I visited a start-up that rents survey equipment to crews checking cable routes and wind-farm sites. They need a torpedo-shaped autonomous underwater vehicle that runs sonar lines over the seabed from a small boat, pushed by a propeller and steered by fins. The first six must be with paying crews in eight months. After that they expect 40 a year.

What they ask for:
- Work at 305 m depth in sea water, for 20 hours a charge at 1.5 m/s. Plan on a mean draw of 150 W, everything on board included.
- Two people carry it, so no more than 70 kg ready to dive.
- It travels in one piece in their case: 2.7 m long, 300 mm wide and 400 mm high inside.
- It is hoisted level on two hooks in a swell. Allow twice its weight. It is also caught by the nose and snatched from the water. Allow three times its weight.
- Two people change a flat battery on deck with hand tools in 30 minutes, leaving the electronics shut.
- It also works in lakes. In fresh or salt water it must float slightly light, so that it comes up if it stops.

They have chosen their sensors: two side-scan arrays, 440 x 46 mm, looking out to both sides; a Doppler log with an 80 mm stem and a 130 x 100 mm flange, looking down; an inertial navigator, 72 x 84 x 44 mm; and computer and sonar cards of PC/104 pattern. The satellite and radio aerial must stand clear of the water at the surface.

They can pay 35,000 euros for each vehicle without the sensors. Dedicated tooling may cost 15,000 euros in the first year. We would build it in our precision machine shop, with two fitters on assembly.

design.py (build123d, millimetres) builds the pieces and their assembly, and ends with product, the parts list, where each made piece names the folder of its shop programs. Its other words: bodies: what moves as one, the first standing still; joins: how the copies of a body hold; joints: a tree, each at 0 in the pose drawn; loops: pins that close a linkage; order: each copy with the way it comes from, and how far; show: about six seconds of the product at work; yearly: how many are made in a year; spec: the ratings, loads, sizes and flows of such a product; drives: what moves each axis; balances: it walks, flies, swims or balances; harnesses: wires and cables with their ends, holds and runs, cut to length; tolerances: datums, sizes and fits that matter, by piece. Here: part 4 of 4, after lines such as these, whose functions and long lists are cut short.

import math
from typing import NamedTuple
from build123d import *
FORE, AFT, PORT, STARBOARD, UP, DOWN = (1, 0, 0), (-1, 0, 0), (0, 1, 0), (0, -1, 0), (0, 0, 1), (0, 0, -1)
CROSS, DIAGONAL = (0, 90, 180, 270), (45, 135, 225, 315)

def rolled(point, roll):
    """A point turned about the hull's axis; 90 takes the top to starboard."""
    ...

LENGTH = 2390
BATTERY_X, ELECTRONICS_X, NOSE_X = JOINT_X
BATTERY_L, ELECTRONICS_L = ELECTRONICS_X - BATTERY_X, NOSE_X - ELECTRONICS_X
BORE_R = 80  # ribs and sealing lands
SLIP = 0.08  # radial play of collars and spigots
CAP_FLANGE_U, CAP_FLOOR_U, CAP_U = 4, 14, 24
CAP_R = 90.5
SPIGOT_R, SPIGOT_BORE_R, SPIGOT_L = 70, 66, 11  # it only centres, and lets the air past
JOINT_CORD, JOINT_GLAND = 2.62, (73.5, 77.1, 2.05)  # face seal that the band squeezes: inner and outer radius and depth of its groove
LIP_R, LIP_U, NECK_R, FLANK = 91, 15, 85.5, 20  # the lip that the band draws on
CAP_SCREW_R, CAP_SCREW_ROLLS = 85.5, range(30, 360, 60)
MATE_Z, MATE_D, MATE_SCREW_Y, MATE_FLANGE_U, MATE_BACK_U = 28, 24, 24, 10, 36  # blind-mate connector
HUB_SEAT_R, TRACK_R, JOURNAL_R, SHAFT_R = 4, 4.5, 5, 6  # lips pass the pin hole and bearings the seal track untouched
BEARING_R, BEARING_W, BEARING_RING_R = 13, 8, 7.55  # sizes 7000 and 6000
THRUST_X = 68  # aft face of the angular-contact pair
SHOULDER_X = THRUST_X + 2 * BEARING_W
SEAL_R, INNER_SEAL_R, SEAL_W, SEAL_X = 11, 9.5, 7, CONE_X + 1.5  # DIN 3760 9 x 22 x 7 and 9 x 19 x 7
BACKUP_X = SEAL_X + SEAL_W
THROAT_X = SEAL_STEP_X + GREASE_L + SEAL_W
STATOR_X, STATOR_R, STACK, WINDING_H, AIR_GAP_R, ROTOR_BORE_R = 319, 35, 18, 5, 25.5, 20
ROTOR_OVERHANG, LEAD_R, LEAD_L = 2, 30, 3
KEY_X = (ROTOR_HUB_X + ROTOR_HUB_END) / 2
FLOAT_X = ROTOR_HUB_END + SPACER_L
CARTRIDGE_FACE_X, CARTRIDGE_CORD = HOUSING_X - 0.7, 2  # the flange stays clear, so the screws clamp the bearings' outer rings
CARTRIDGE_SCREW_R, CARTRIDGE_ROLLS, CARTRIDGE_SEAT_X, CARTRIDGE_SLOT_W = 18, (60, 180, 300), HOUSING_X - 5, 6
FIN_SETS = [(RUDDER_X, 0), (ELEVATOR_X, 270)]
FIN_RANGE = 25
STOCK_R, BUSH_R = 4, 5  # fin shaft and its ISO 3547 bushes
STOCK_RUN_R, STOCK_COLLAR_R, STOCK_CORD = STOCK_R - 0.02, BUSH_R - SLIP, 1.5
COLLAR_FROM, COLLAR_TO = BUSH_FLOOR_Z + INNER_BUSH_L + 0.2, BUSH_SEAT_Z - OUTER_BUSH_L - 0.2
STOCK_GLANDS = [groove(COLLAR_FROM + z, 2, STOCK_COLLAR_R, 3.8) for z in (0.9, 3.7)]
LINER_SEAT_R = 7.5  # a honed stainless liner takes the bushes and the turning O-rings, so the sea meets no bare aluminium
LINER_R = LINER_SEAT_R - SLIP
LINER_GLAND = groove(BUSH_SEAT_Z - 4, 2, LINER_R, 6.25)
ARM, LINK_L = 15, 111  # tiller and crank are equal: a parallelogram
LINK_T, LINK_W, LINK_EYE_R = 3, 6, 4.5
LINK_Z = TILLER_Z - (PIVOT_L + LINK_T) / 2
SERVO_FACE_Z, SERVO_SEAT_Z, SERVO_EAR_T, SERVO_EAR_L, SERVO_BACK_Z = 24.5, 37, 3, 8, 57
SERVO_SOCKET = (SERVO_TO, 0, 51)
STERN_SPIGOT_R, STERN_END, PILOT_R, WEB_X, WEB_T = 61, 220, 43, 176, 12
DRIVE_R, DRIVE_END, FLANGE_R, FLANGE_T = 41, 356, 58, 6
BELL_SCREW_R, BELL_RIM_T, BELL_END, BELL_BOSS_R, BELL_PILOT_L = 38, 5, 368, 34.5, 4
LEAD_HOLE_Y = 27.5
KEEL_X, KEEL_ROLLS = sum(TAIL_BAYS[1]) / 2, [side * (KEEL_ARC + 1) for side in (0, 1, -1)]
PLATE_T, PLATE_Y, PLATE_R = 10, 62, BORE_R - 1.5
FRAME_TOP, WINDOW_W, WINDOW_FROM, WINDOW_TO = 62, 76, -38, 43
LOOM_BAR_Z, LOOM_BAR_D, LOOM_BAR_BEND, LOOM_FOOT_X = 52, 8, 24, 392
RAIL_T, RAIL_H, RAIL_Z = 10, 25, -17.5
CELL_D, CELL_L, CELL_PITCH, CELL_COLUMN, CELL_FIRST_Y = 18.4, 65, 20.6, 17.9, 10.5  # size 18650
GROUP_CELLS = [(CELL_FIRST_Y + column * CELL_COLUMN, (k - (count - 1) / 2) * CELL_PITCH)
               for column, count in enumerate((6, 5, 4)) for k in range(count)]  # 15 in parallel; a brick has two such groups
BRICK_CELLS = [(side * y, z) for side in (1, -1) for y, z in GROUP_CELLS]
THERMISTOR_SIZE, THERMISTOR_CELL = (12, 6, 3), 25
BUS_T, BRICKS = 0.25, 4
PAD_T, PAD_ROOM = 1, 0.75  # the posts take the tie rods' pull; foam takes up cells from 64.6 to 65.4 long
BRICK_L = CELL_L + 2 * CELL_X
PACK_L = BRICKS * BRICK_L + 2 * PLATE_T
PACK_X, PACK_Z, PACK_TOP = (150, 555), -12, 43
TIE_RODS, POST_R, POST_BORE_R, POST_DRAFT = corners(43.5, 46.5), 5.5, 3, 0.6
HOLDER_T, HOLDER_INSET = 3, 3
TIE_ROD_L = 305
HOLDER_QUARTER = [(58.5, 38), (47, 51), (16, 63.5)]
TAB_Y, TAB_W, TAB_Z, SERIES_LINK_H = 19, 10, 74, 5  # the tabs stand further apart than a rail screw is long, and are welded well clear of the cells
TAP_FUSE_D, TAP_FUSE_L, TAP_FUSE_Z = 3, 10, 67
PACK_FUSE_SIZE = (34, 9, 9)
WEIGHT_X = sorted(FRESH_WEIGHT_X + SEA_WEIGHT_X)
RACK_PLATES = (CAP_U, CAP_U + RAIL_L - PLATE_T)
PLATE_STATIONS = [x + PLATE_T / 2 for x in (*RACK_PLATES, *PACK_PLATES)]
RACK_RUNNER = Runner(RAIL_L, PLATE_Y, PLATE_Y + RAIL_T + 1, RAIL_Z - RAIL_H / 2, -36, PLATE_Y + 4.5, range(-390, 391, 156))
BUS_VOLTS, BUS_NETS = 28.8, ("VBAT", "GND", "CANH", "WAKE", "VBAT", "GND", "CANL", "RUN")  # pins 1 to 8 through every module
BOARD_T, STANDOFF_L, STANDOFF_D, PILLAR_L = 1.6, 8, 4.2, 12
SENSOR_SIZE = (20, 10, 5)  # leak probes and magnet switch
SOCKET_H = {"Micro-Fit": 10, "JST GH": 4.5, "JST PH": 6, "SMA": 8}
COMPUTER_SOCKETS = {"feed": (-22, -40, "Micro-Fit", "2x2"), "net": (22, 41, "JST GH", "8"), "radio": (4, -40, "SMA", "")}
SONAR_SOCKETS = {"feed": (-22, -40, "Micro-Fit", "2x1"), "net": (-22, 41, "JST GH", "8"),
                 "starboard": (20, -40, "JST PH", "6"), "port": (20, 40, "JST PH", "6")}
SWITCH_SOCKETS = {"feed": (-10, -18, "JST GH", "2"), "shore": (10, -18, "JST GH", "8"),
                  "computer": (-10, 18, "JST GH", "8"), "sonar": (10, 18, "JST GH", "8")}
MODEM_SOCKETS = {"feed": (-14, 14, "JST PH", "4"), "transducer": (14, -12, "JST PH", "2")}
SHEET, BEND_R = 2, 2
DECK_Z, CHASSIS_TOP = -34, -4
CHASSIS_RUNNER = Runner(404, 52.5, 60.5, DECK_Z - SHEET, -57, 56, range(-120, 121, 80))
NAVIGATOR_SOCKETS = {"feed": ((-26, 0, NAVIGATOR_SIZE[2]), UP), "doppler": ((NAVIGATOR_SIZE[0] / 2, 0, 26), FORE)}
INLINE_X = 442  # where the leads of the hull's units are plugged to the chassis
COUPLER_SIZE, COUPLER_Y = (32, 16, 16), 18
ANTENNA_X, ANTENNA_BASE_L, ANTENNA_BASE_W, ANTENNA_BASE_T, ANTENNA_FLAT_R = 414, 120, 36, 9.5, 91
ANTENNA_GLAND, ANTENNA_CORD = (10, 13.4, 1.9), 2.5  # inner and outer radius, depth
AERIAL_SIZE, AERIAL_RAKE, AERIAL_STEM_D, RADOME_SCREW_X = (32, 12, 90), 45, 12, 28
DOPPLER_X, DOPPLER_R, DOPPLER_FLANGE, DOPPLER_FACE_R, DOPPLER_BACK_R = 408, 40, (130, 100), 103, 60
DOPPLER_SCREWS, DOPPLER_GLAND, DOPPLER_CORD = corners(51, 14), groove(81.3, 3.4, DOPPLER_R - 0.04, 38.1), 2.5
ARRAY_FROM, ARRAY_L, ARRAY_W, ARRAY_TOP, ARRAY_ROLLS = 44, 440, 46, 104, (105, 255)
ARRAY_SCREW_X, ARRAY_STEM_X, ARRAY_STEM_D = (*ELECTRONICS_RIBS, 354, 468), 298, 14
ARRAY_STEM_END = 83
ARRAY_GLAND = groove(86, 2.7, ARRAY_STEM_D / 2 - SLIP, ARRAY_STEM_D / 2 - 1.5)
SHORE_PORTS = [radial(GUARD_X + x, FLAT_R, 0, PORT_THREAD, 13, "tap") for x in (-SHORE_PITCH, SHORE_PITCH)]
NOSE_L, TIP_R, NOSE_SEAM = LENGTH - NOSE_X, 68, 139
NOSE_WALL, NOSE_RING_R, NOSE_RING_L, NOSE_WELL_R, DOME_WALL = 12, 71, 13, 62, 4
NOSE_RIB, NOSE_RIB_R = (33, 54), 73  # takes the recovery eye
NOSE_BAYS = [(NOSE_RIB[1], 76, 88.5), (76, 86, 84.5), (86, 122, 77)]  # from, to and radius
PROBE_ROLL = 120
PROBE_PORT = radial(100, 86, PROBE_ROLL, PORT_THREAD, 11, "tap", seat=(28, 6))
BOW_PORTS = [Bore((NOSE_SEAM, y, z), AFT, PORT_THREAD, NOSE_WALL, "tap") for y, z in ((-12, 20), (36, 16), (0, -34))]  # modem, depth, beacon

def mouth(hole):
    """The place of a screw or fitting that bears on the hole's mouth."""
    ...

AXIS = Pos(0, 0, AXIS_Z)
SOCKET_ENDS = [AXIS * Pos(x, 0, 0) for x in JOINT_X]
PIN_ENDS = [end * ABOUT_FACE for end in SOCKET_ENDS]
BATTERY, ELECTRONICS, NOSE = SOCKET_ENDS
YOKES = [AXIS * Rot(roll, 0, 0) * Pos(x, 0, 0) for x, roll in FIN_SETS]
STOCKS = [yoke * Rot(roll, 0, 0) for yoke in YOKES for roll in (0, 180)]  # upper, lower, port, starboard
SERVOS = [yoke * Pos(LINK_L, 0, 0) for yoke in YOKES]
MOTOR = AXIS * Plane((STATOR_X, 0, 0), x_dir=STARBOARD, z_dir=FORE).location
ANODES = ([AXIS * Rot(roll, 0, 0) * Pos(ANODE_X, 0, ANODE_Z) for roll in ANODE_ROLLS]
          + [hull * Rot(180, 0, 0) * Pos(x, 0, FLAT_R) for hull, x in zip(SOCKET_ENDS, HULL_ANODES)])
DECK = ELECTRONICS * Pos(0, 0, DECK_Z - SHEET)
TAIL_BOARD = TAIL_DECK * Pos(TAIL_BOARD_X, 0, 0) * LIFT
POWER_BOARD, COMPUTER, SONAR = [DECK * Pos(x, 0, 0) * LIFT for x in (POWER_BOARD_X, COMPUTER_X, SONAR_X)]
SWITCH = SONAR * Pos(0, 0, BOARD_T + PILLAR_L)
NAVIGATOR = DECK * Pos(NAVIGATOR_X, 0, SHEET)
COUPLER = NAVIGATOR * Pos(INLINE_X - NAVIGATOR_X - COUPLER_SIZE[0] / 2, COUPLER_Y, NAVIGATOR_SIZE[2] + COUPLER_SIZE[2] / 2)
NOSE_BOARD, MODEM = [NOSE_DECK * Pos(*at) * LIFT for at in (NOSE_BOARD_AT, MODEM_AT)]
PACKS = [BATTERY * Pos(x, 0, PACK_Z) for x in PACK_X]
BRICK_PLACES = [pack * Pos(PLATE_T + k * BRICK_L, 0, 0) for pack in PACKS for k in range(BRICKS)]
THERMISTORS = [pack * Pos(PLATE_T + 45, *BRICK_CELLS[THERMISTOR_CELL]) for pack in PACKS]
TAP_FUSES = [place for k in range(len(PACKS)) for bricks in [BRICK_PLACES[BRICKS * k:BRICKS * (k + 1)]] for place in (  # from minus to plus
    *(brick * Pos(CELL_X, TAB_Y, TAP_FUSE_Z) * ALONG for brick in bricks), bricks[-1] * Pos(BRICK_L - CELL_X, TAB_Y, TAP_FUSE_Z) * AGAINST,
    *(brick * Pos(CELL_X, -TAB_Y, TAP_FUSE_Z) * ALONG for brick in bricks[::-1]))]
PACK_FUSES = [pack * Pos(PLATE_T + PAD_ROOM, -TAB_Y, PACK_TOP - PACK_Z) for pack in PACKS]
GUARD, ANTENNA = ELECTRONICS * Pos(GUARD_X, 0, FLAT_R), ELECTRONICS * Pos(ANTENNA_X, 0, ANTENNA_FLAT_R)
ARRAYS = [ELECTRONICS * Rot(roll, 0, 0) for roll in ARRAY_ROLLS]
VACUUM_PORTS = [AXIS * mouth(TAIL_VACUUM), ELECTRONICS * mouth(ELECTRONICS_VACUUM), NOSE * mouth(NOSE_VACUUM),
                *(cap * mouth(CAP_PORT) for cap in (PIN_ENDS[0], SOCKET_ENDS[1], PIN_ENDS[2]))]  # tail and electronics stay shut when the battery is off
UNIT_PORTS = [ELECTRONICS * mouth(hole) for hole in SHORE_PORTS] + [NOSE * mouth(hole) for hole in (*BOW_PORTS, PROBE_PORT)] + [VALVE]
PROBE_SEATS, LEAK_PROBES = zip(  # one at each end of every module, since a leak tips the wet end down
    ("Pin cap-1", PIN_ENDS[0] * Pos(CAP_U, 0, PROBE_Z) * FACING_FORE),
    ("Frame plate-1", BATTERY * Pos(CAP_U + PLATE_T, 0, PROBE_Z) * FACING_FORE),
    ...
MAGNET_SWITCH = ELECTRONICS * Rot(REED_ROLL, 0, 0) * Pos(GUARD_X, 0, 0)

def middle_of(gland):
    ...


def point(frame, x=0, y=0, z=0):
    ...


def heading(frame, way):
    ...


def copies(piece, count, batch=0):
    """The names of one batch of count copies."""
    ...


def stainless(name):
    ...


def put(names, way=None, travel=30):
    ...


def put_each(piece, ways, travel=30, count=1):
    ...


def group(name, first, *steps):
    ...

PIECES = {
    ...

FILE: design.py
    **{f"{use} screw": stainless(size) for size, uses in {
        "ISO4026 M3x3 thread lock": ["Nut lock"],
        "ISO4026 M3x4 thread lock": ["Set"],
        "ISO4762 M3x10 thread lock": ["Servo"],
        "ISO4762 M3x10 nylon patch": ["Cover"],
        "ISO4762 M3x12 thread lock": ["Cartridge", "End bell", "Yoke"],
        "ISO4762 M3x12 nylon patch": ["Anode"],
        "ISO4762 M4x10 thread lock": ["Connector", "Navigator", "Guard", "Antenna"],
        "ISO4762 M4x16 thread lock": ["Frame"],
        "ISO4762 M4x20 nylon patch": ["Band"],
        "ISO4762 M5x12 thread lock": ["Stern", "Array", "Doppler"],
        "ISO4762 M5x16 thread lock": ["Handle", "Flange"],
        "ISO7380 M3x6 nylon patch": ["Board", "Spreader"],
        "ISO7380 M3x10 nylon patch": ["Chassis runner"],
        "ISO7380 M4x8 thread lock": ["Tray"],
        "ISO7380 M4x12 thread lock": ["Nose cap", "Chassis", "Loom foot"],
        "ISO10642 M3x10": ["End cap"],  # set in anti-seize paste, as the band screws are
        "ISO10642 M3x12 nylon patch": ["Rack runner"],
        "ISO10642 M4x16 thread lock": ["Radome"],
        "ISO10642 M4x20 nylon patch": ["Rail", "Loom bar"]}.items() for use in uses},
}


def brick_plates(brick):
    """A brick's aft and fore plates, each port then starboard."""
    pack, k = divmod(brick, BRICKS)
    plates = copies("Bus plate", 4 * BRICKS - 2, pack) + 2 * [f"Bridge plate-{pack + 1}"]
    return plates[4 * k:4 * k + 2], plates[4 * k + 2:4 * k + 4]


def tap_plates(pack):
    """The plates that carry a pack's tap fuses, from minus to plus."""
    port, starboard = zip(*(brick_plates(BRICKS * pack + k)[0] for k in range(BRICKS)))
    return [*port, f"Bridge plate-{pack + 1}", *starboard[::-1]]


TAPS, LINKS = 2 * BRICKS + 1, 2 * BRICKS - 2  # of one pack
KEEL_PLATES = copies("Keel plate", len(KEEL_ROLLS))
ALL_BRICKS = range(len(BRICK_PLACES))
FIN_PAIRS = (["Upper rudder fin-1", "Lower rudder fin-1"], copies("Elevator fin", 2))
JOINS = [
    *([cell, holder, "glue"] for brick in ALL_BRICKS for holder in copies("Cell holder", 2, brick)
      for cell in copies("Cell", len(BRICK_CELLS), brick)),  # toughened epoxy, run into the wells before welding
    *([insulator, cell, "glue"] for k, insulator in enumerate(copies("Cell insulator", 2 * len(ALL_BRICKS))) for cell in copies("Cell", len(GROUP_CELLS), k)),
    *([cell, plates[side], "weld"] for brick in ALL_BRICKS for plates in brick_plates(brick) for side in (0, 1)
      for cell in copies("Cell", len(GROUP_CELLS), 2 * brick + side)),
    *([link, plates[side], "weld"] for k, brick in enumerate(brick for brick in ALL_BRICKS if brick % BRICKS)
      for side, link in enumerate(copies("Series link", 2, k)) for plates in (brick_plates(brick - 1)[1], brick_plates(brick)[0])),  # by laser, from above
    *([pad, plate, "glue"] for brick in ALL_BRICKS for pad, plates in zip(copies("Cell pad", 2, brick), brick_plates(brick)) for plate in sorted(set(plates))),
    *([fuse, plate, "solder"] for k in range(2) for fuse, plate in zip(copies("Tap fuse", TAPS, k), tap_plates(k))),
    *(join for k in range(2) for join in ([f"Pack fuse-{k + 1}", tap_plates(k)[-1], "solder"], [f"Pack fuse-{k + 1}", f"Pack plate-{2 * k + 1}", "glue"])),
    *([plate, "Tail cone-1", "glue"] for plate in KEEL_PLATES),  # bedded in polyurethane
    *([pin, f"End beam-{k + 1}", "press"] for k in range(2) for pin in copies("Beam pin", 2, k)),  # m6 in H7
    *([liner, "Fin housing-1", "glue"] for liner in copies("Fin liner", 4)),  # in epoxy, each pair on one mandrel
    *([f"{bush} bush-{n}", f"Fin liner-{n}", "press"] for bush in ("Inner", "Outer") for n in range(1, 5)),  # sold oversize, drawn as fitted
    *([copy, "Seal cartridge-1", "press"] for copy in ("Lip seal-1", "Inner lip seal-1")),
    *([copy, "Propeller shaft-1", "press"] for copy in copies("Thrust bearing inner", 2) + ["Floating bearing inner-1", "Drive pin-1", "Key-1"]),  # k5 seats and the spring pin are drawn size on size
    *([copy, "Drive housing-1", "glue"] for copy in copies("Rudder stop pin", 2) + copies("Elevator stop pin", 2)),  # bottomed in retaining compound
    *([pin, piece, "press"] for k, fin in enumerate([*FIN_PAIRS[0], *FIN_PAIRS[1]]) for pin in copies("Fin pin", 2, k)
      for piece in (fin, f"Fin shaft-{k + 1}")),  # spring pins are 3.4 across when free
    *([pin, hull, "press"] for pin, hull in zip(copies("Clocking dowel", 3), ("Tail cone-1", "Battery hull-1", "Electronics hull-1"))),  # m6 in H7 and shut in at both ends
    *([copy, sheet, "press"] for copy, sheet in zip(copies("Standoff", 24), 4 * ["Tail tray-1"] + 12 * ["Chassis-1"] + 8 * ["Nose tray-1"])),  # clinched
    *([copy, "Chassis-1", "press"] for copy in copies("Clinch nut", 4)),  # clinched
    *([copy, "Radome-1", "press"] for copy in copies("Insert", 2)),  # knurled, and melted in
    *([probe, seat, "glue"] for probe, seat in zip(copies("Leak probe", len(LEAK_PROBES)), PROBE_SEATS)),
    *([f"Pack thermistor-{k + 1}", copies("Cell", BRICKS * len(BRICK_CELLS), k)[THERMISTOR_CELL], "glue"] for k in range(2)),
    ["Thermal pad-1", "Heat spreader-1", "glue"],
    ["Magnet switch-1", "Electronics hull-1", "glue"],
    ["Magnet-1", "Magnet key-1", "glue"],
    ["Network coupler-1", "Inertial navigator-1", "glue"],
    ["Strobe lens-1", "Aerial-1", "glue"],
    ["Motor stator-1", "Drive housing-1", "glue"],
    ["Motor rotor-1", "Motor hub-1", "glue"],
    ["Aerial-1", "Radome-1", "glue"],
]

OUTWARD = [heading(stock, UP) for stock in STOCKS]
ROUND_ABOUT = [rolled(UP, roll) for roll in CROSS]


def plugged(k):
    out = heading(VACUUM_PORTS[k], UP)
    return [put(f"Bonded seal-{k + 1}", out), put(f"Vacuum plug-{k + 1}", out)]


def laid_in(name, travel, roll=0):
    """It comes along the bore and is lowered into its bay."""
    return {"put": [name], "path": [rolled((0, 0, 25), roll), (travel, 0, 0)]}


def cap_groups(k):
    """Both end caps of a joint, with their seals and connectors."""
    n = k + 1
    return [group(f"socket {n}", f"Blind-mate socket-{n}", put(f"Connector O-ring-{n}", FORE)),
            group(f"plug {n}", f"Blind-mate plug-{n}", put(f"Connector O-ring-{n + 3}", AFT)),
            group(f"socket cap {n}", f"Socket cap-{n}", put(f"Collar O-ring-{n}", FORE), put(f"@socket {n}", AFT, 50),
                  put(copies("Connector screw", 2, k), AFT), *(plugged(4) if k == 1 else [])),
            group(f"pin cap {n}", f"Pin cap-{n}", put(f"Collar O-ring-{n + 3}", AFT), put(f"Joint O-ring-{n}", FORE),
                  put(f"@plug {n}", FORE, 60), put(copies("Connector screw", 2, k + 3), FORE, 40),
                  *([] if k == 1 else plugged(3 + k)), *([put("Leak probe-1", AFT)] if k == 0 else []))]


def fin_groups(k):
    n, out, inward = k + 1, OUTWARD[2 * k], OUTWARD[2 * k + 1]
    return [group(f"yoke {n}", f"Yoke-{n}", put(f"Link-{n}", FORE), put(f"Pivot screw-{n}", inward, 7.5)),
            group(f"servo {n}", [f"Fin servo case-{n}", f"Fin servo output-{n}"], put(f"Servo crank-{n}", inward),
                  put(f"Set screw-{n}", heading(YOKES[k], STARBOARD)))]


def brick_group(brick):
    aft, fore = brick_plates(brick)
    return group(f"brick {brick + 1}", f"Cell holder-{2 * brick + 1}", put(copies("Cell", len(BRICK_CELLS), brick), FORE, 80),
                 put(f"Cell holder-{2 * brick + 2}", FORE, 40), put(f"Cell insulator-{2 * brick + 1}", FORE), put(f"Cell insulator-{2 * brick + 2}", AFT),
                 put(aft, AFT), put(sorted(set(fore)), FORE), put(f"Cell pad-{2 * brick + 1}", AFT), put(f"Cell pad-{2 * brick + 2}", FORE))


def pack_group(k):
    return group(f"pack {k + 1}", f"Pack plate-{2 * k + 1}", *(put(f"@brick {BRICKS * k + n + 1}", FORE) for n in range(BRICKS)),
                 put(f"Pack plate-{2 * k + 2}", FORE), put(copies("Tie rod", 4, k), FORE, TIE_ROD_L),
                 *(put(copies(piece, 4, 2 * k + end), way) for end, way in enumerate((AFT, FORE)) for piece in ("Washer", "Lock nut")),
                 put(copies("Series link", LINKS, k), UP), put([*copies("Tap fuse", TAPS, k), f"Pack fuse-{k + 1}", f"Pack thermistor-{k + 1}"], UP),
                 put(copies("Pillar", 4, k), AFT), put(f"Pack monitor-{k + 1}", AFT), put(copies("Board screw", 4, k + 1), AFT),
                 put(f"Pack cover-{k + 1}", UP), put(copies("Cover screw", 2, k), UP))


def closed_forward(k):
    """The last steps of a module: dowel, pin cap, and what shuts its port after the vacuum test."""
    valve = [put(f"Port O-ring-{len(UNIT_PORTS)}", UP), put(["Relief valve body-1", "Relief valve poppet-1"], UP)]
    return [put(f"Clocking dowel-{k + 1}", FORE), put(f"@pin cap {k + 1}", FORE, 45), put(copies("End cap screw", 6, k + 3), FORE),
            *(plugged(0), valve, plugged(1))[k]]


ORDER = [
    *(step for k in range(3) for step in cap_groups(k)),
    *(step for k in range(2) for step in fin_groups(k)),
    *(group(f"fin shaft {k + 1}", f"Fin shaft-{k + 1}", put(f"Fin O-ring-{2 * k + 1}", heading(stock, DOWN)), put(f"Fin O-ring-{2 * k + 2}", OUTWARD[k], 50))
      for k, stock in enumerate(STOCKS)),
    *(group(f"liner {k + 1}", f"Fin liner-{k + 1}", put(f"Liner O-ring-{k + 1}", way)) for k, way in enumerate(OUTWARD)),
    group("cartridge", "Seal cartridge-1", put("Inner lip seal-1", AFT), put("Back-up ring-1", AFT), put("Lip seal-1", AFT), put("Cartridge O-ring-1", FORE)),
    group("shaft", "Propeller shaft-1", *(put([f"Thrust bearing inner-{n}", f"Thrust bearing outer-{n}"], AFT, 90) for n in (1, 2)),
          put("Bearing nut-1", AFT, 80), put("Key-1", UP)),
    group("drive housing", "Drive housing-1", put(copies("Rudder stop pin", 2) + copies("Elevator stop pin", 2), AFT),
          put(["Motor stator-1", "Motor windings-1"], FORE, 50)),
    group("rotor", "Motor hub-1", put("Motor rotor-1", FORE)),
    group("tail tray", "Tail tray-1", put(copies("Standoff", 4), DOWN)),
    group("stern", "Fin housing-1",
          *(put(f"@liner {k + 1}", way, 40) for k, way in enumerate(OUTWARD)), *put_each("Inner bush", OUTWARD, 40),
          *(step for k in (1, 0) for step in (put(f"@yoke {k + 1}", FORE, 120), *(put(f"@fin shaft {n + 1}", OUTWARD[n], 50) for n in (2 * k, 2 * k + 1)),
                                              put(copies("Yoke screw", 2, k), FORE, 100))),
          *put_each("Outer bush", OUTWARD, 50), put("@shaft", AFT, 320),
          put("@cartridge", AFT, 80), put(copies("Cartridge screw", 3), AFT, 50),
          put("@drive housing", FORE, 230), put(copies("Flange screw", 4), FORE, 160),
          *(step for k in range(2) for step in (put(f"@servo {k + 1}", OUTWARD[2 * k], 50), put(copies("Servo screw", 4, k), OUTWARD[2 * k], 40),
                                                put(f"Pivot screw-{k + 3}", OUTWARD[2 * k + 1], 70))),
          put("@rotor", FORE, 60), put("Spacer sleeve-1", FORE), put(["Floating bearing inner-1", "Floating bearing outer-1"], FORE),
          put("Circlip-1", FORE), put("End bell-1", FORE), put(copies("End bell screw", 4), FORE),
          put("Leak probe-5", FORE), put("@tail tray", FORE), put(copies("Tray screw", 2), FORE), put("Tail controller-1", UP), put(copies("Board screw", 4), UP),
          put("Stern O-ring-1", FORE, 330)),
    group("tail", "Tail cone-1", *(laid_in(plate, 200, roll / 2) for plate, roll in zip(KEEL_PLATES, KEEL_ROLLS)),
          put("@stern", AFT, 340), *put_each("Stern screw", ROUND_ABOUT), *closed_forward(0)),

    *(brick_group(brick) for brick in ALL_BRICKS), pack_group(0), pack_group(1),
    *(group(f"beam {k + 1}", f"End beam-{k + 1}", put(copies("Beam pin", 2, k), FORE)) for k in range(2)),
    group("rack", "Frame plate-1", put("@socket cap 1", AFT), put(copies("Frame screw", 4), FORE), put("Battery rail-1", PORT),
          *(put(names, STARBOARD, 140) for names in ("@pack 1", "@pack 2", "@beam 1", copies("Trim weight", len(WEIGHT_X)))),
          put("Battery rail-2", STARBOARD), *put_each("Rail screw", (PORT, STARBOARD), count=2 * (len(PLATE_STATIONS) + len(WEIGHT_X))),
          put(copies("Rack runner", 2), DOWN), put(copies("Rack runner screw", 2 * len(RACK_RUNNER.screws)), DOWN), put("Leak probe-2", DOWN)),
    group("battery", "Battery hull-1", laid_in("Leak probe-6", 50), put("@rack", AFT, BATTERY_L),
          put(copies("End cap screw", 6), AFT), *closed_forward(1)),

    group("chassis", "Chassis-1", put(copies("Standoff", 16)[4:] + copies("Clinch nut", 4), DOWN),
          put(copies("Chassis runner", 2), DOWN), put(copies("Chassis runner screw", 2 * len(CHASSIS_RUNNER.screws)), UP, 40),
          put("Frame plate-2", AFT), put("@beam 2", FORE), *put_each("Chassis screw", (PORT, STARBOARD), count=4),
          put("Heat spreader-1", UP), put(copies("Spreader screw", 4), DOWN), put("Thermal pad-1", UP),
          put(["Power board-1", "Control computer-1", "Sonar processor-1", "Inertial navigator-1"], UP, 50),
          put(copies("Board screw", 12, 1) + copies("Navigator screw", 4) + copies("Pillar", 4, 2), UP, 50),
          put(["Network switch-1", "Data drive-1", "Network coupler-1"], UP), put(copies("Board screw", 4, 6) + copies("Board screw", 2, 18), UP),
          put("Loom bar-1", UP, 40), put("Loom bar screw-1", AFT), put("Loom foot screw-1", DOWN), put("Leak probe-3", FORE),
          put("@socket cap 2", AFT), put(copies("Frame screw", 4, 1), FORE)),
    group("antenna", "Radome-1", put(copies("Insert", 2), DOWN), put("Aerial-1", (AERIAL_RAKE, 0, -AERIAL_SIZE[2]), 110),
          put("Aerial O-ring-1", DOWN), put("Antenna base-1", DOWN), put(copies("Radome screw", 2), DOWN), put("Antenna O-ring-1", DOWN),
          put("Strobe lens-1", UP)),
    *(group(f"array {k + 1}", f"Side-scan array-{k + 1}", put(f"Array O-ring-{k + 1}", heading(place, DOWN))) for k, place in enumerate(ARRAYS)),
    group("doppler", "Doppler head-1", put("Doppler O-ring-1", UP)),
    group("electronics", "Electronics hull-1",
          put(copies("Port O-ring", 2), UP), put(["Charging port-1", "Ethernet port-1"], UP), put("Port guard-1", UP), put(copies("Guard screw", 2), UP),
          put("Magnet switch-1", heading(MAGNET_SWITCH, DOWN)), put("@antenna", UP), put(copies("Antenna screw", 4), UP, 130),
          *(put(names, heading(place, UP)) for k, place in enumerate(ARRAYS) for names in (f"@array {k + 1}", copies("Array screw", 4, k))),
          put("@doppler", DOWN, 45), put(copies("Doppler screw", 4), DOWN), laid_in("Leak probe-7", 70),
          put("@chassis", AFT, ELECTRONICS_L), put(copies("End cap screw", 6, 1), AFT), *closed_forward(2)),

    group("nose tray", "Nose tray-1", put(copies("Standoff", 8, 2), DOWN), put(["Nose board-1", "Acoustic modem-1"], UP),
          put(copies("Board screw", 36)[28:], UP), put("@socket cap 3", AFT), put(copies("Tray screw", 2, 1), FORE), put("Leak probe-4", FORE)),

    group("nose", "Nose shell-1", put(copies("Port O-ring", 5)[2:], FORE), put("Port O-ring-6", rolled(UP, PROBE_ROLL)),
          put(["Modem transducer-1", "Depth sensor-1", "Locator beacon-1"], FORE), put("CT probe-1", rolled(UP, PROBE_ROLL)),
          put("Recovery eye-1", UP), put("Leak probe-8", AFT, NOSE_SEAM), put("@nose tray", AFT, 120), put(copies("End cap screw", 6, 2), AFT),
          *plugged(2), put("Nose cap-1", FORE, 70), *put_each("Nose cap screw", ROUND_ABOUT)),
    group("magnet key", "Magnet key-1", put("Magnet-1", DOWN)),

    put("@battery"),
    *(step for k, (module, way) in enumerate((("@tail", AFT), ("@electronics", FORE), ("@nose", FORE))) for step in (
        put(module, way), put(f"Band half-{2 * k + 1}", UP, 100), put(f"Band half-{2 * k + 2}", DOWN, 100),
        put(copies("Band screw", 2, 2 * k), UP, 60), put(copies("Band screw", 2, 2 * k + 1), DOWN, 60))),
    put(copies("Handle", 3), UP), put(copies("Handle screw", 12), UP),
    *(step for piece, count in (("Anode", 1), ("Anode screw", 2)) for step in put_each(piece, [heading(place, UP) for place in ANODES], count=count)),
    *(put(fin, way, 40) for fin, way in zip(["Upper rudder fin-1", "Lower rudder fin-1", *copies("Elevator fin", 2)], OUTWARD)),
    *put_each("Fin pin", [heading(stock, PORT) for stock in STOCKS], count=2),
    put("Drive pin-1", UP), put("Propeller-1", AFT), put("Propeller nut-1", AFT), put("Nut lock screw-1", STARBOARD),
    put("@magnet key", UP),
]

# ---- Wiring
# Rails: two 8S15P packs, 28.8 V 52 Ah each, behind a 10 A fuse at the plus pole and the switches of their monitors, feed VBAT (14 A at most) through
#   every module, on two contacts each way. Each cell tap has a 1 A fuse at its tab. Each board makes its own 3.3 V, the tail controller also 12 V for
#   its gate drivers. Charge: 33.6 V, 8.5 A (12 A fuse).
# Pack monitors: each trips at 8 A after 1.3 s. Its controller lives on the cells (0.5 A fuse) while the key is in, and closes the switch again with RUN
#   held low, so strobe, radios and modem come back.
# Tail controller: bridge to the motor (10 A fuse; Motor phases, 8 A, 16 for a second at low speed), its Hall sensors (Motor sensors), both fin servos with
#   their encoders (1.5 A fuses).
# Power board: computer (3 A fuse), sonar (2 A), navigator with Doppler log (2 A), network switch and strobe (0.5 A each).
# Nose board: modem, CT probe and depth sensor (1 A). Every module has a leak probe at each end; the locator beacon has a cell of its own.
# On and off: the switches of the packs and of the charge input return through the reed, so all is dead unless the modules are mated and the magnet key is in.
# Stop: RUN is low until the power board's controller raises it. The charger, a broken line or any board (leak, depth, low charge, watchdog,
#   acoustic abort) takes it low, which cuts the gate drivers and the servos' supply and leaves strobe and radios on.
# The last stretch to each pin cap hangs free, so that it can be plugged before the cap goes on.

SENSOR_COLOURS = ("red", "black", "white", "green", "blue")
ETHERNET = [(f"ETH_{pair}{pole}", colour) for pair, own in zip("BACD", ("orange", "green", "blue", "brown")) for pole, colour in (("+", "white"), ("-", own))]
INLINE_PAIRS = {  # family, y, z and row; each pair lies on the navigator's case in an adhesive clip that isn't drawn
    "charge": ("XT30", -21, 12.9, PORT), "radio": ("SMA", -36, 14, PORT), "strobe": ("JST SM 4", 34.5, 13.5, PORT),
    "starboard": ("JST SM 6", -45.5, 4, UP), "port": ("JST SM 6", 45.5, 4, UP)}
ARRAY_SIDES = (("starboard", -1), ("port", 1))
PACK_LENGTHS = {"power": [85, 60], "taps": [105, 88, 69, 69, 62, 58, 58, 58, 68, 58, 58, 58, 90], "thermistor": [140]}
FREE_LENGTHS = {  # of each harness, from hold to hold
    "Motor phases": [95], "Motor sensors": [85], "Rudder servo": [50, 150, 74], "Elevator servo": [65, 140, 74], "Tail bus": [175],
    **{f"Pack {k} {use}": lengths for k in (1, 2) for use, lengths in PACK_LENGTHS.items()},
    "Pack 1 bus": [145, 142, 71, 46, 141], "Pack 2 bus": [145, 142, 71, 46, 186], "Battery bus": [95],
    "Electronics bus": [65], "Main loom": [110, 72, 82, 176, 90, 85, 90, 100, 90, 80, 90, 110], "Computer feed": [90],
    "Computer net": [125], "Sonar net": [85], "Shore net": [90], "Charge": [95, 72, 82, 87, 110], "Aerial": [105, 54, 115],
    "Starboard array": [110], "Port array": [110], "Starboard pigtail": [90, 71, 84], "Port pigtail": [90, 71, 84],
    "Ethernet pigtail": [85, 81, 105], "Charge pigtail": [75, 134, 105], "Aerial pigtail": [145], "Strobe pigtail": [135, 50, 136, 95], "Doppler": [110],
    "Nose bus": [80], "Modem feed": [70], "Transducer": [105, 135], "Depth": [105, 135], "CT": [150, 110, 145],
    "Leak 1": [215], "Leak 2": [40, 130], "Leak 3": [125, 75], "Leak 4": [125], "Leak 5": [72, 70, 95], "Leak 6": [80], "Leak 7": [75], "Leak 8": [110, 80, 135],
    "Leak 6 line": [55, *4 * [92], 105], "Leak 7 line": [55, *3 * [92], 120, 60],
}


def socket(board, ref):
    return {"board": board, "ref": ref, "keyed": "by its label and the length of its lead"}


def end(copy, by, frame, at, out, row=PORT, **more):
    return {"on": copy, "by": by, "at": point(frame, *at), "out": heading(frame, out), "row": heading(frame, row), **more}


def lead(copy, frame, at, out, row=PORT, pitch=1.1):
    return end(copy, "lead", frame, at, out, row, pitch=pitch)


def stem_lead(copy, frame, hole, pitch=1.1):
    return lead(copy, frame * mouth(hole), (0, 0, -NOSE_WALL), DOWN, FORE, pitch)


def sensor_lead(copy, frame):
    return lead(copy, frame, (SENSOR_SIZE[0] / 2, 0, SENSOR_SIZE[2] / 2), FORE)


def card_socket(copy, frame, sockets, use, **more):
    x, y, family, pins = sockets[use]
    return end(copy, f"{family} {pins}".strip(), frame, (x, y, BOARD_T + SOCKET_H[family]), UP, FORE, keyed="by its label and the length of its lead", **more)


def threaded(plug):
    """Its housing goes on after the wires have passed a hole."""
    return {**plug, "fitted_in_place": True}


def blind_mate(half, k):
    return end(f"Blind-mate {half}-{k + 1}", "Mini-Fit 2x4", (PIN_ENDS if half == "plug" else SOCKET_ENDS)[k], (MATE_BACK_U, 0, MATE_Z), FORE)


def tie(copy, frame, *at):
    return {"tie": copy, "at": point(frame, *at), "along": FORE}


def tape(copy, frame, *at):
    return {"by": "tape", "on": copy, "at": point(frame, *at), "along": FORE}


def run(frame, *via, cover=None):
    """Ends, holds and points in turn; a free length follows each end or hold but the last."""
    stops = [word for stop in via for word in ([stop, 0] if isinstance(stop, str) else [point(frame, *stop)])][:-1]
    return {"via": stops, **({"cover": cover} if cover else {})}


def wires(a, b, nets, size, amps=0.0, colours=SENSOR_COLOURS):
    """Pin for pin; the first two carry the current."""
    return [[net, f"{a}.{k + 1}", f"{b}.{k + 1}", f"AWG{size} PTFE {colour}", amps * (k < 2)] for k, (net, colour) in enumerate(zip(nets.split(), colours))]


def cable(kind, d, a, b, cores):
    """cores lists net, pin and colour."""
    return {"kind": kind, "d": d, "from": a, "to": b, "cores": [[net, str(pin), str(pin), colour, 0] for net, pin, colour in cores]}


def bus_wires(a, b, amps):
    colours = dict(VBAT="red", GND="black", WAKE="white", RUN="blue")
    can = cable("1x2x0.14 twisted pair, 120 ohm", 2.4, a, b, [(net, BUS_NETS.index(net) + 1, colour) for net, colour in (("CANH", "yellow"), ("CANL", "green"))])
    return [[net, f"{a}.{k + 1}", f"{b}.{k + 1}", f"AWG{16 if power else 24} PTFE {colours[net]}", amps / 2 * power]
            for k, net in enumerate(BUS_NETS) if net in colours for power in [net in ("VBAT", "GND")]] + [can]


def serial_wires(a, b, supply, size, amps):
    return wires(a, b, f"{supply} GND RS485_A RS485_B", size, amps)


def harness(name, after, ends, holds, runs, cores):
    lengths = iter(FREE_LENGTHS.get(name, ()))
    runs = [{**one, "via": [next(lengths, 0) if word == 0 else word for word in one["via"]]} for one in runs]
    return {"name": name, "after": after, "ends": ends, "holds": holds, "runs": runs,
            "wires": [core for core in cores if isinstance(core, list)], "cables": [core for core in cores if isinstance(core, dict)]}


def jumper(name, after, a, b, cores, frame, *via, cover="twisted", **holds):
    """A harness from the end a to the end b."""
    return harness(name, after, {"a": a, "b": b}, holds, [run(frame, "a", *via, "b", cover=cover)], cores)


LEAK_WIRES = wires("a", "b", "LEAK GND", 26)


def leak_lead(k, after, plug, frame, *via, **holds):
    return jumper(f"Leak {k + 1}", after, sensor_lead(f"Leak probe-{k + 1}", LEAK_PROBES[k]), plug, LEAK_WIRES, frame, *via, **holds)


def hull_probe(k, carrier, pair, way, frame, *via):
    """A probe in a hull is plugged to its line from the module's fore end, once rack or chassis is in."""
    return leak_lead(k, f"Leak probe-{k + 1}", {**pair, "out": way, "mates": f"Leak {k + 1} line.a", "after": carrier}, frame, *via)


def ethernet(name, after, a, b, *via, **holds):
    pairs = cable("4x2x0.05 Cat6 cable", 3.1, "a", "b", [(net, pin, colour) for (net, colour), pin in zip(ETHERNET, (3, 6, 1, 2, 5, 4, 7, 8))])  # TIA-568A
    return jumper(name, after, a, b, [pairs], ELECTRONICS, *via, cover=None, **holds)


def tail_harnesses():
    board, after, top = "Tail controller-1", "Board screw-1", STACK + WINDING_H + LEAD_L
    phases = [[net, f"a.{k + 1}", f"b.{k + 1}", f"AWG16 PTFE {colour}", 8] for k, (net, colour) in enumerate(zip("UVW", SENSOR_COLOURS))]
    servo_ways = ([(400, 6, 32), "staked", (480, 22, 4)], [(400, 42, 14), "staked", (492, 24, 0)])
    under = {f"tape{k}": tape("Drive housing-1", AXIS, *rolled((x, 0, DRIVE_R + 1), roll)) for k, (x, roll) in enumerate(((285, 170), (345, 135)))}
    return [
        jumper("Motor phases", after, lead("Motor windings-1", MOTOR, (LEAD_R, 0, top), UP, pitch=2.2), threaded(socket(board, "J2")), phases,
               AXIS, (BELL_END, -LEAD_HOLE_Y, 0), (396, -12, 14)),
        jumper("Motor sensors", after, lead("Motor windings-1", MOTOR, (-LEAD_R, 0, top), UP), threaded(socket(board, "J3")),
               wires("a", "b", "+3V3 GND HALL1 HALL2 HALL3", 26, 0.02), AXIS, (BELL_END, LEAD_HOLE_Y, 0), (400, 33, 0)),
        *(jumper(f"{use.title()} servo", after, end(f"Fin servo case-{k + 1}", "JST PH 4", SERVOS[k], SERVO_SOCKET, FORE), socket(board, ref),
                 serial_wires("a", "b", f"V{use}", 24, 0.3), AXIS, "held", *servo_ways[k],
                 held=tape("Drive housing-1", AXIS * Rot(FIN_SETS[k][1], 0, 0), DRIVE_END - 10, 0, DRIVE_R + 1.4),
                 staked={**tape(board, TAIL_BOARD, 2, 14 + 4 * k, BOARD_T + 1.4), "by": "glue"})
          for k, (use, ref) in enumerate((("RUDDER", "J4"), ("ELEVATOR", "J5")))),
        jumper("Tail bus", after, socket(board, "J1"), blind_mate("plug", 0), bus_wires("a", "b", 10), AXIS, (516, -12, 38), (548, -34, 46), cover="braid"),
        leak_lead(0, after, socket(board, "J6"), AXIS, (604, -30, -56), (575, -12, -20), (556, 40, -6), (525, 36, 6)),
        leak_lead(4, after, socket(board, "J7"), AXIS, (238, 20, -48), *under, (386, -40, -8), **under),
    ]


def pack_harnesses(k):
    """Power leads, cell taps and thermistor of a pack, and the bus that runs forward over it."""
    pack, board, after = PACKS[k], f"Pack monitor-{k + 1}", f"Board screw-{4 * k + 5}"
    starts, holders = [PLATE_T + n * BRICK_L for n in range(BRICKS)], copies("Cell holder", 2 * BRICKS, k)
    comb, floor = BRICK_L - HOLDER_INSET - HOLDER_T / 2, PACK_TOP - PACK_Z
    taps = {f"tap{tap}": end(fuse, "solder", TAP_FUSES[TAPS * k + tap], (0, 0, TAP_FUSE_L), UP) for tap, fuse in enumerate(copies("Tap fuse", TAPS, k))}
    combs = [f"comb{n}" for n in range(BRICKS - 1)]
    branches = ["plate", *combs, combs[-1], *combs[::-1], "plate"]  # where each tap leaves the bundle
    poles = {"minus": end(tap_plates(k)[0], "solder", pack, (PLATE_T + PAD_ROOM, TAB_Y, floor + 6), AFT),
             "plus": end(f"Pack fuse-{k + 1}", "solder", PACK_FUSES[k], (-PACK_FUSE_SIZE[0], 0, PACK_FUSE_SIZE[2] / 2), AFT)}
    post_y, post_z = TIE_RODS[2]
    onward = (socket("Pack monitor-2", "J1"), []) if k == 0 else (blind_mate("plug", 1), [(318, 50, 40), (350, 40, 5)])
    return [
        harness(f"Pack {k + 1} power", after, {"board": socket(board, "J3"), **poles}, {},
                [run(pack, "board", (-44, 14, 52), "minus"), run(pack, "board", (-46, -8, 50), "plus")],
                [["PACK_N", "board.1", "minus.1", "AWG16 PTFE black", 7], ["PACK_P", "board.2", "plus.1", "AWG16 PTFE red", 7]]),
        harness(f"Pack {k + 1} taps", after, {"board": socket(board, "J4"), **taps},
                {name: tape(holders[2 * n + 1], pack, starts[n] + comb, 0, HOLDER_QUARTER[-1][1] + 1.8) for n, name in enumerate(combs)}
                | {"plate": tape(f"Pack plate-{2 * k + 1}", pack, 2, 29, floor + 2.4)},
                [run(pack, "board", (-34, 52, 14), (-28, 52, 46), "plate", cover="braid"), run(pack, "plate", (24, 28, 68), *combs),
                 *(run(pack, *stops) for stops in zip(branches, taps))],
                [[f"TAP{tap}", f"board.{tap + 1}", f"tap{tap}.1", "AWG26 PTFE white", 0.1] for tap in range(TAPS)]),
        jumper(f"Pack {k + 1} thermistor", after, lead(f"Pack thermistor-{k + 1}", THERMISTORS[k], (-THERMISTOR_SIZE[0] / 2, 0, CELL_D / 2 + 1.2), AFT),
               socket(board, "J5"), wires("a", "b", "TS1 GND", 26), pack, (16, -30, 63), (-14, -30, 58), (-32, -16, 26)),
        jumper(f"Pack {k + 1} bus", "Leak probe-2", socket(board, "J2"), onward[0], bus_wires("a", "b", 10 - 4 * k), pack,
               (-56, 37, 44), (-20, post_y, 66), "aft", "middle", "fore", "plate", *onward[1], cover="braid",
               plate=tape(f"Pack plate-{2 * k + 2}", pack, PACK_L - PLATE_T / 2, post_y, floor + 3.4),
               **{name: tie(holders[2 * n], pack, starts[n] + 28, post_y, post_z + POST_R + 3.4) for name, n in (("aft", 0), ("middle", 2), ("fore", 3))}),
    ]


def rack_harnesses():
    after, beam_x = "Leak probe-2", RACK_PLATES[1]
    pair = end("End beam-1", "JST SM 2", BATTERY, (beam_x - 3.5, -50, RAIL_Z - 6), UP)  # in an adhesive clip that isn't drawn
    tapes = {f"tape{k}": tape("Battery rail-2", BATTERY, x, -PLATE_Y - RAIL_T / 2, RAIL_Z + RAIL_H / 2 + 1) for k, x in enumerate(range(920, 550, -90))}
    return [
        jumper("Battery bus", after, blind_mate("socket", 0), socket("Pack monitor-1", "J1"), bus_wires("a", "b", 10), BATTERY, cover="braid"),
        leak_lead(1, after, socket("Pack monitor-1", "J6"), BATTERY, (37, 19, -66), "tape", (44, 14, -28), (98, -24, -28),
                  tape={**tape("Frame plate-1", BATTERY, CAP_U + PLATE_T + 1, 18, WINDOW_FROM - 6), "along": UP}),
        jumper("Leak 6 line", after, pair, socket("Pack monitor-2", "J6"), LEAK_WIRES, BATTERY, (946, -58, 4), *tapes, (524, -56, 0), (518, -42, -32), **tapes),
        hull_probe(5, "@rack", pair, DOWN, BATTERY, (960, -34, -68)),
    ]


def inline(name, mate=None):
    """A half of a plug pair on the navigator's case, where a hand reaches it from the module's fore end."""
    family, y, z, row = INLINE_PAIRS[name]
    half = end("Inertial navigator-1", family, ELECTRONICS, (INLINE_X, y, z), FORE if mate else AFT, row, keyed="by its label and the length of its lead")
    return threaded({**half, "mates": mate, "after": "@chassis"}) if mate else half


def coupler_jack(way, **more):
    return end("Network coupler-1", "RJ45", COUPLER, (way[0] * COUPLER_SIZE[0] / 2, 0, 0), way, keyed="by the length of its lead", **more)


def on_wall(hull, frame, x, roll, off):
    return tape(hull, frame, *rolled((x, 0, BORE_R - off), roll))


def array_wires(use):
    """A screened pair for each frequency; the screens have pins of their own."""
    return [cable("1x2x0.08 screened twisted pair", 2.4, "a", "b", [(f"{use.upper()}_{band}{pole}", 3 * k + pin, colour)
                                                                    for pole, pin, colour in (("+", 1, "white"), ("-", 2, "blue"), ("_SCREEN", 3, "screen"))])
            for k, band in enumerate(("LF", "HF"))]


def reed_wires(a, b, first):
    """The reed shares the strobe's plugs, on their pins 3 and 4."""
    return [[net, f"{a}.{first + k}", f"{b}.{3 + k}", f"AWG26 PTFE {colour}", 0] for k, (net, colour) in enumerate((("ARM", "white"), ("GND", "green")))]


CHARGE_WIRES = wires("a", "b", "GND CHARGE", 16, 8.5, ("black", "red"))
COAX = [{"kind": "coax RG178", "d": 1.8, "from": "a", "to": "b"}]
NAVIGATOR_PLUGS = {use: end("Inertial navigator-1", "Micro-Fit 2x2", NAVIGATOR, *place, keyed="by its label") for use, place in NAVIGATOR_SOCKETS.items()}


def chassis_harnesses():
    board, after, frame = "Power board-1", "@socket cap 2", ELECTRONICS
    computer, sonar, switch = ("Control computer-1", COMPUTER, COMPUTER_SOCKETS), ("Sonar processor-1", SONAR, SONAR_SOCKETS), ("Network switch-1", SWITCH, SWITCH_SOCKETS)
    under, beside = LOOM_BAR_Z - LOOM_BAR_D / 2 - 4.2, -LOOM_BAR_D / 2 - 1.1
    pair = end("Chassis-1", "JST SM 2", DECK, (INLINE_X + 12, -36, -3.5), AFT)  # in an adhesive clip that isn't drawn
    tapes = {f"tape{k}": tape("Chassis-1", DECK, x, -36, -1) for k, x in enumerate(range(390, 100, -90))}
    return [
        jumper("Electronics bus", after, blind_mate("socket", 1), socket(board, "J1"), bus_wires("a", "b", 6), frame, (76, 0, 22), cover="braid"),
        harness("Main loom", after,
                {**{ref: socket(board, ref) for ref in ("J2", "J5", "J6", "J7", "J8")}, "bus": blind_mate("plug", 2), "sonar": card_socket(*sonar, "feed"),
                 "switch": card_socket(*switch, "feed"), "navigator": NAVIGATOR_PLUGS["feed"], "strobe": inline("strobe")},
                {f"tie{k}": tie("Loom bar-1", frame, x, 0, under) for k, x in enumerate((195, 265, 345))},
                [run(frame, "J2", (135, 0, 34), "tie0", "tie1", "tie2", (384, -16, 44), (424, -36, 46), (446, -8, 32), "bus", cover="braid"),
                 *(run(frame, ref, (x, y, 24), "tie0", cover="twisted") for ref, x, y in (("J5", 160, -24), ("J7", 162, -12), ("J6", 163, 13), ("J8", 161, 23))),
                 run(frame, "tie1", (294, -26, 26), "sonar", cover="twisted"), run(frame, "tie1", (302, -10, 24), "switch", cover="twisted"),
                 run(frame, "tie2", (384, 11, 42), (408, 4, 36), "navigator", cover="twisted"), run(frame, "tie2", (392, 30, 32), "strobe", cover="twisted")],
                [*bus_wires("J2", "bus", 0.3), *wires("J5", "sonar", "VSONAR GND", 22, 0.65), *wires("J6", "switch", "VSWITCH GND", 26, 0.07),
                 *serial_wires("J7", "navigator", "VNAV", 24, 0.7), *wires("J8", "strobe", "STROBE STROBE_BACK", 26, 0.07), *reed_wires("J8", "strobe", 3)]),
        jumper("Computer feed", after, socket(board, "J4"), card_socket(*computer, "feed"), wires("a", "b", "VCOMPUTER GND CANH CANL", 22, 0.7), frame, (178, -18, 12)),
        leak_lead(2, after, socket(board, "J9"), frame, (42, 36, -62), (58, 68, -33), "side", (120, 56, 6), side=tape("Chassis-1", frame, 89, PLATE_Y + SHEET + 1, CHASSIS_TOP - 3)),
        jumper("Leak 7 line", after, pair, socket(board, "J10"), LEAK_WIRES, frame, *tapes, (66, -50, -41), (62, -68, -30), "side", (108, -56, 4), **tapes,
               side=tape("Chassis-1", frame, 89, -PLATE_Y - SHEET - 1, CHASSIS_TOP - 3)),
        hull_probe(6, "@chassis", pair, FORE, frame, (486, -12, -68), (484, -32, -48)),
        ethernet("Computer net", after, card_socket(*computer, "net"), card_socket(*switch, "computer"), (252, 38, 14), (298, 20, 20)),
        ethernet("Sonar net", after, card_socket(*sonar, "net"), card_socket(*switch, "sonar"), (304, 39, 8), (324, 26, 16)),
        ethernet("Shore net", after, card_socket(*switch, "shore"), coupler_jack(AFT), (342, -10, 20), (368, 14, 20)),
        jumper("Charge", after, inline("charge"), socket(board, "J3"), CHARGE_WIRES, frame, "tie3", "tie2", "tie1", "tie0", (86, -26, 36),
               **{f"tie{k}": tie("Loom bar-1", frame, x, 0, LOOM_BAR_Z + LOOM_BAR_D / 2 + 2.2) for k, x in enumerate((125, 210, 290, 360))}),
        harness("Aerial", after, {"a": card_socket(*computer, "radio"), "b": inline("radio")},
                {name: tie("Loom bar-1", frame, x, beside, LOOM_BAR_Z + 1) for name, x in (("aft", 278), ("fore", 330))},
                [run(frame, "a", (234, -28, 38), "aft", "fore", "b")], COAX),
        *(jumper(f"{use.title()} array", after, inline(use), card_socket(*sonar, use), array_wires(use), frame, (356, side * 43, 3), cover="braid")
          for use, side in ARRAY_SIDES),
    ]


def hull_pigtails():
    """The leads of the electronics hull's units are taped to its wall before the chassis slides in under them."""
    hull, frame, turn = "Electronics hull-1", ELECTRONICS, INLINE_X + 28

    def taped(roll, off, *stations):
        return {f"tape{k}": on_wall(hull, frame, x, roll, off) for k, x in enumerate(stations)}

    def aerial_lead(y):
        return lead("Aerial-1", ANTENNA, (0, y, 0), DOWN, FORE)

    return [
        ethernet("Ethernet pigtail", "Ethernet port-1", stem_lead("Ethernet port-1", frame, SHORE_PORTS[1], 0.9), threaded(coupler_jack(FORE, after="@chassis")),
                 (306, 6, 62), "tape0", "tape1", (turn, 18, 62), (turn + 14, 18, 34), **taped(-12, 1.8, 355, 435)),
        jumper("Charge pigtail", "Charging port-1", stem_lead("Charging port-1", frame, SHORE_PORTS[0], 2.4), inline("charge", "Charge.a"), CHARGE_WIRES,
               frame, (262, -10, 68), "tape0", "tape1", (turn, -20, 56), (turn + 4, -21, 28), **taped(12, 2.2, 302, 435)),
        harness("Aerial pigtail", "@antenna", {"a": aerial_lead(-2), "b": inline("radio", "Aerial.b")}, {},
                [run(frame, "a", (420, -6, 66), (450, -30, 62), (turn + 4, -36, 32), "b")], COAX),
        harness("Strobe pigtail", "@antenna",
                {"a": aerial_lead(2), "b": inline("strobe", "Main loom.strobe"),
                 "reed": lead("Magnet switch-1", MAGNET_SWITCH, (0, SENSOR_SIZE[0] / 2, BORE_R - 3.5), PORT, FORE)}, taped(-30, 1.3, 300, 435),
                [run(frame, "a", (420, 6, 68), (450, 28, 60), (turn + 2, 34, 32), "b", cover="twisted"),
                 run(frame, "reed", (274, 34, 68), "tape0", "tape1", (turn, 40, 50), (turn + 4, 37, 26), "b", cover="twisted")],
                wires("a", "b", "STROBE STROBE_BACK", 26, 0.07) + reed_wires("reed", "b", 1)),
        jumper("Doppler", "@doppler", lead("Doppler head-1", frame, (DOPPLER_X + 24, 0, -DOPPLER_BACK_R), UP), {**NAVIGATOR_PLUGS["doppler"], "after": "@chassis"},
               wires("a", "b", "VNAV GND DOPPLER_TX DOPPLER_RX", 24, 0.3), frame, (446, 6, -48), (478, 16, -46), (491, 8, -24)),
        *(jumper(f"{use.title()} pigtail", f"@array {k + 1}", lead(f"Side-scan array-{k + 1}", ARRAYS[k], (ARRAY_STEM_X, 0, ARRAY_STEM_END), DOWN, FORE),
                 inline(use, f"{use.title()} array.a"), array_wires(use), frame, (312, side * 67, -14), "tape0", "tape1", (turn + 4, side * 60, 14), cover="braid",
                 **taped(-side * 76, 2.5, 365, 435)) for k, (use, side) in enumerate(ARRAY_SIDES)),
    ]


def nose_harnesses():
    """The leads of the shell's units are taped near its mouth, and plugged while the tray is still outside."""
    board, after, modem = "Nose board-1", "Leak probe-4", ("Acoustic modem-1", MODEM, MODEM_SOCKETS)

    def near_mouth(roll):
        return on_wall("Nose shell-1", NOSE, NOSE_RIB[1] - 7, roll, BORE_R - NOSE_RIB_R + 1.2)

    return [
        jumper("Nose bus", after, blind_mate("socket", 2), socket(board, "J1"), bus_wires("a", "b", 0.3), NOSE, (86, 10, 22), cover="braid"),
        jumper("Modem feed", after, socket(board, "J2"), card_socket(*modem, "feed"), serial_wires("a", "b", "VSENSOR", 24, 0.15), NOSE, (50, -2, 0)),
        leak_lead(3, after, socket(board, "J5"), NOSE, (27, 34, -67), (27.5, 47, -50), (28, 48, -26), (42, 50, -8)),
        leak_lead(7, "Leak probe-8", socket(board, "J6"), NOSE, (121, 44, -54), "wall", (96, 72, 16), "tape", (31, 62, 12), (58, 56, 2), tape=near_mouth(-78),
                  wall={**tape("Nose shell-1", NOSE, 116, NOSE_BAYS[-1][2] - 1.2, 0), "along": UP}),
        jumper("Transducer", "Modem transducer-1", stem_lead("Modem transducer-1", NOSE, BOW_PORTS[0]), card_socket(*modem, "transducer"),
               wires("a", "b", "PIEZO+ PIEZO-", 24), NOSE, (88, -22, 58), "tape", (31, -26, 52), (66, -42, 22), tape=near_mouth(22)),
        jumper("Depth", "Depth sensor-1", stem_lead("Depth sensor-1", NOSE, BOW_PORTS[1]), socket(board, "J4"), serial_wires("a", "b", "VSENSOR", 26, 0.01),
               NOSE, (88, 32, 56), "tape", (31, 28, 52), (66, 42, 22), tape=near_mouth(-22)),
        jumper("CT", "CT probe-1", stem_lead("CT probe-1", NOSE, PROBE_PORT), socket(board, "J3"), serial_wires("a", "b", "VSENSOR", 26, 0.03),
               NOSE, (101, -59.5, -26), (108, -52, 36), "roof", (90, 46, 56), "tape", (31, 46, 35), (80, 30, 24), tape=near_mouth(-50),
               roof={**tape("Nose shell-1", NOSE, 112, 0, NOSE_BAYS[-1][2] - 1.2), "along": PORT}),
    ]


HARNESSES = [
    *tail_harnesses(), *pack_harnesses(0), *pack_harnesses(1), *rack_harnesses(), *chassis_harnesses(), *hull_pigtails(), *nose_harnesses(),
]

FIN_AXES = list(enumerate(("rudder", "elevator")))


def fit(at, size, ra=0.8):
    return {"at": at, "size": size, "ra": ra}


def held(at, band=0.05, **more):
    return {"at": at, "place": band, **more}


def roll_pin_hole(x):
    return {"at": (x, 0, CAP_SCREW_R), "position": 0.2}


def hull_end_fits(joint, way):
    return [fit((joint + way * LIP_U, BORE_R, 0), "H8"), roll_pin_hole(joint + way * 2 * CAP_FLANGE_U)]


CAP_FITS = [fit((CAP_FLANGE_U + 4, BORE_R - SLIP, 0), "h8"), fit((CAP_U - 3, MATE_D / 2, MATE_Z), "H8"), held((CAP_FLANGE_U, CAP_R - 1, 0)),
            roll_pin_hole(CAP_FLANGE_U / 2)]
FITS = {  # the seats of all seals, the stacks that bands and cartridge clamp, and what lines up the shafts
    "Tail cone": [fit((STERN_END - 4, STERN_SPIGOT_R, 0), "H8"), *hull_end_fits(BATTERY_X, -1)],
    "Battery hull": hull_end_fits(0, 1) + hull_end_fits(BATTERY_L, -1),
    "Electronics hull": [*hull_end_fits(0, 1), *hull_end_fits(ELECTRONICS_L, -1), fit((DOPPLER_X + DOPPLER_R, 0, -middle_of(DOPPLER_GLAND)), "H8"),
                         *(fit(rolled((ARRAY_STEM_X + ARRAY_STEM_D / 2, 0, middle_of(ARRAY_GLAND)), roll), "H8") for roll in ARRAY_ROLLS)],
    "Nose shell": hull_end_fits(0, 1),
    "Socket cap": [*CAP_FITS, fit((CAP_FLOOR_U / 2, SPIGOT_R, 0), "H8", 1.6), held((0, JOINT_GLAND[0] + 1, 0), ra=0.8)],
    "Pin cap": [*CAP_FITS, fit((-2, SPIGOT_R - SLIP, 0), "h8", 1.6), held((JOINT_GLAND[2], JOINT_GLAND[0] + 1, 0), ra=0.8)],
    "Fin housing": [fit((THRUST_X + BEARING_W, 0, BEARING_R), "H7"), fit((STERN_END - 5, 0, PILOT_R), "H7", 1.6), held((SHOULDER_X, 0, BEARING_R - 1)),
                    *(fit(rolled((x + LINER_SEAT_R, 0, COLLAR_TO), roll), "H8") for x, first in FIN_SETS for roll in (first, first + 180))],
    "Fin liner": [fit((BUSH_R, 0, COLLAR_TO), "H7", 0.2), fit((LINER_R, 0, COLLAR_FROM), "h8", 1.6), fit((LINER_GLAND[1][1], 0, middle_of(LINER_GLAND)), "h9")],
    "Fin shaft": [fit((0, STOCK_COLLAR_R, COLLAR_FROM + 0.4), "h9"), *(fit((0, gland[1][1], middle_of(gland)), "h9") for gland in STOCK_GLANDS),
                  *(fit((0, STOCK_RUN_R, z), "h8") for z in (COLLAR_FROM - 2, COLLAR_TO + 2))],
    "Seal cartridge": [fit((SEAL_X + 3, SEAL_R, 0), "H8"), fit((THROAT_X - 3, INNER_SEAL_R, 0), "H8"), fit((THRUST_X - 2, BEARING_R - 0.02, 0), "h8"),
                       held((CARTRIDGE_FACE_X, CARTRIDGE_SCREW_R, 0))],
    "Propeller shaft": [fit((BACKUP_X, TRACK_R, 0), "h8", 0.2),
                        *(fit((x, JOURNAL_R, 0), [0, 0.007], 0.4) for x in (THRUST_X + BEARING_W, FLOAT_X + BEARING_W / 2))],  # ground to k5
    "Drive housing": [fit((STERN_END - 5, 0, PILOT_R), "h8", 1.6), fit((STATOR_X + STACK / 2, 0, STATOR_R + 0.02), "H7", 1.6)],
    "End bell": [fit((FLOAT_X + BEARING_W / 2, 0, BEARING_R), "H7"), fit((DRIVE_END - 1, 0, STATOR_R), "h7", 1.6)],
    "Motor hub": [fit((KEY_X, JOURNAL_R + 0.01, 0), "H7", 1.6), fit((KEY_X, ROTOR_BORE_R - 0.02, 0), "h7", 1.6)],
    "Antenna base": [fit((AERIAL_STEM_D / 2, 0, ANTENNA_BASE_T / 2), "H8"), held((ANTENNA_GLAND[0] + 1, 0, ANTENNA_GLAND[2]), ra=0.8)],
}

product = {
    "name": "Torpedo-shaped autonomous underwater vehicle",
    "yearly": 40,
    "pieces": PIECES,
    "bodies": {
        "hull": ["Battery hull-1"],
        "propeller": ["Propeller-1", "Propeller nut-1", "Propeller shaft-1", "Drive pin-1", "Key-1", "Motor hub-1", "Motor rotor-1", "Spacer sleeve-1",
                      "Nut lock screw-1", "Floating bearing inner-1", *copies("Thrust bearing inner", 2), "Bearing nut-1", "Circlip-1"],
        **{name: [*FIN_PAIRS[k], f"Yoke-{k + 1}", f"Pivot screw-{k + 1}", *copies("Fin shaft", 2, k), *copies("Fin pin", 4, k),
                  *copies("Yoke screw", 2, k), *copies("Fin O-ring", 4, k)] for k, name in FIN_AXES},
        **{f"{name} servo": [f"Fin servo output-{k + 1}", f"Servo crank-{k + 1}", f"Set screw-{k + 1}", f"Pivot screw-{k + 3}"] for k, name in FIN_AXES},
        **{f"{name} link": [f"Link-{k + 1}"] for k, name in FIN_AXES},
    },
    "joins": JOINS,
    "joints": [
        {"name": "propeller", "type": "hinge", "on": "hull", "moves": "propeller", "at": point(AXIS, THRUST_X + BEARING_W), "axis": FORE},
        *(joint for k, name in FIN_AXES for joint in (
            {"name": name, "type": "hinge", "on": "hull", "moves": name, "at": point(YOKES[k]), "axis": OUTWARD[2 * k], "range": [-FIN_RANGE, FIN_RANGE]},
            {"name": f"{name} servo", "type": "hinge", "on": "hull", "moves": f"{name} servo", "at": point(SERVOS[k], z=SERVO_FACE_Z), "axis": OUTWARD[2 * k]},
            {"name": f"{name} link", "type": "hinge", "on": name, "moves": f"{name} link", "at": point(YOKES[k], 0, ARM, LINK_Z + LINK_T / 2),
             "axis": OUTWARD[2 * k]})),
    ],
    "loops": [{"between": [f"{name} link", f"{name} servo"], "at": point(SERVOS[k], 0, ARM, LINK_Z + LINK_T / 2), "axis": OUTWARD[2 * k]}
              for k, name in FIN_AXES],
    "drives": [
        {"joint": "propeller", "by": ["Motor stator-1", "Motor rotor-1"], "rated": 1, "peak": 2, "speed": 1900 * 6},
        *({"joint": name, "by": [f"Fin servo case-{k + 1}", f"Fin servo output-{k + 1}"], "rated": 2, "peak": 3, "speed": 60} for k, name in FIN_AXES),
    ],
    "harnesses": HARNESSES,
    "order": ORDER,
    "tolerances": {piece: {"general": "ISO 2768-mK", "features": features} for piece, features in FITS.items()}
    | {"Band half": {"general": "ISO 2768-fH"}},  # lips, flanges and groove together stray 0.6 at most
    "balances": True,
    "show": [
        {"move": {"propeller": 720, "elevator": FIN_RANGE}, "seconds": 1.2, "steady": True},
        {"move": {"propeller": 1440, "elevator": 0, "rudder": FIN_RANGE}, "seconds": 1.2, "steady": True},
        {"move": {"propeller": 2160, "rudder": -FIN_RANGE}, "seconds": 1.2, "steady": True},
        {"move": {"propeller": 2880, "rudder": 0, "elevator": -FIN_RANGE}, "seconds": 1.2, "steady": True},
        {"move": {"propeller": 3600, "elevator": 0}, "seconds": 1.2, "steady": True},
    ],
    "spec": {"size": [LENGTH, None, None], "grams": 58500, "depth_m": 305, "volts": BUS_VOLTS, "watts": 150, "run_hours": 20, "ip": 68, "rpm": 1900,
             "use": "outdoor, sea water",
             "loads": [{"on": handle, "newtons": 720, "way": UP} for handle in ("Handle-1", "Handle-3")]  # hoisted by these two at 2 g; the fore one takes 360 N at rest
             + [{"on": "Recovery eye-1", "newtons": 1800, "way": FORE}]},  # snatched out of the sea at 3 g
}
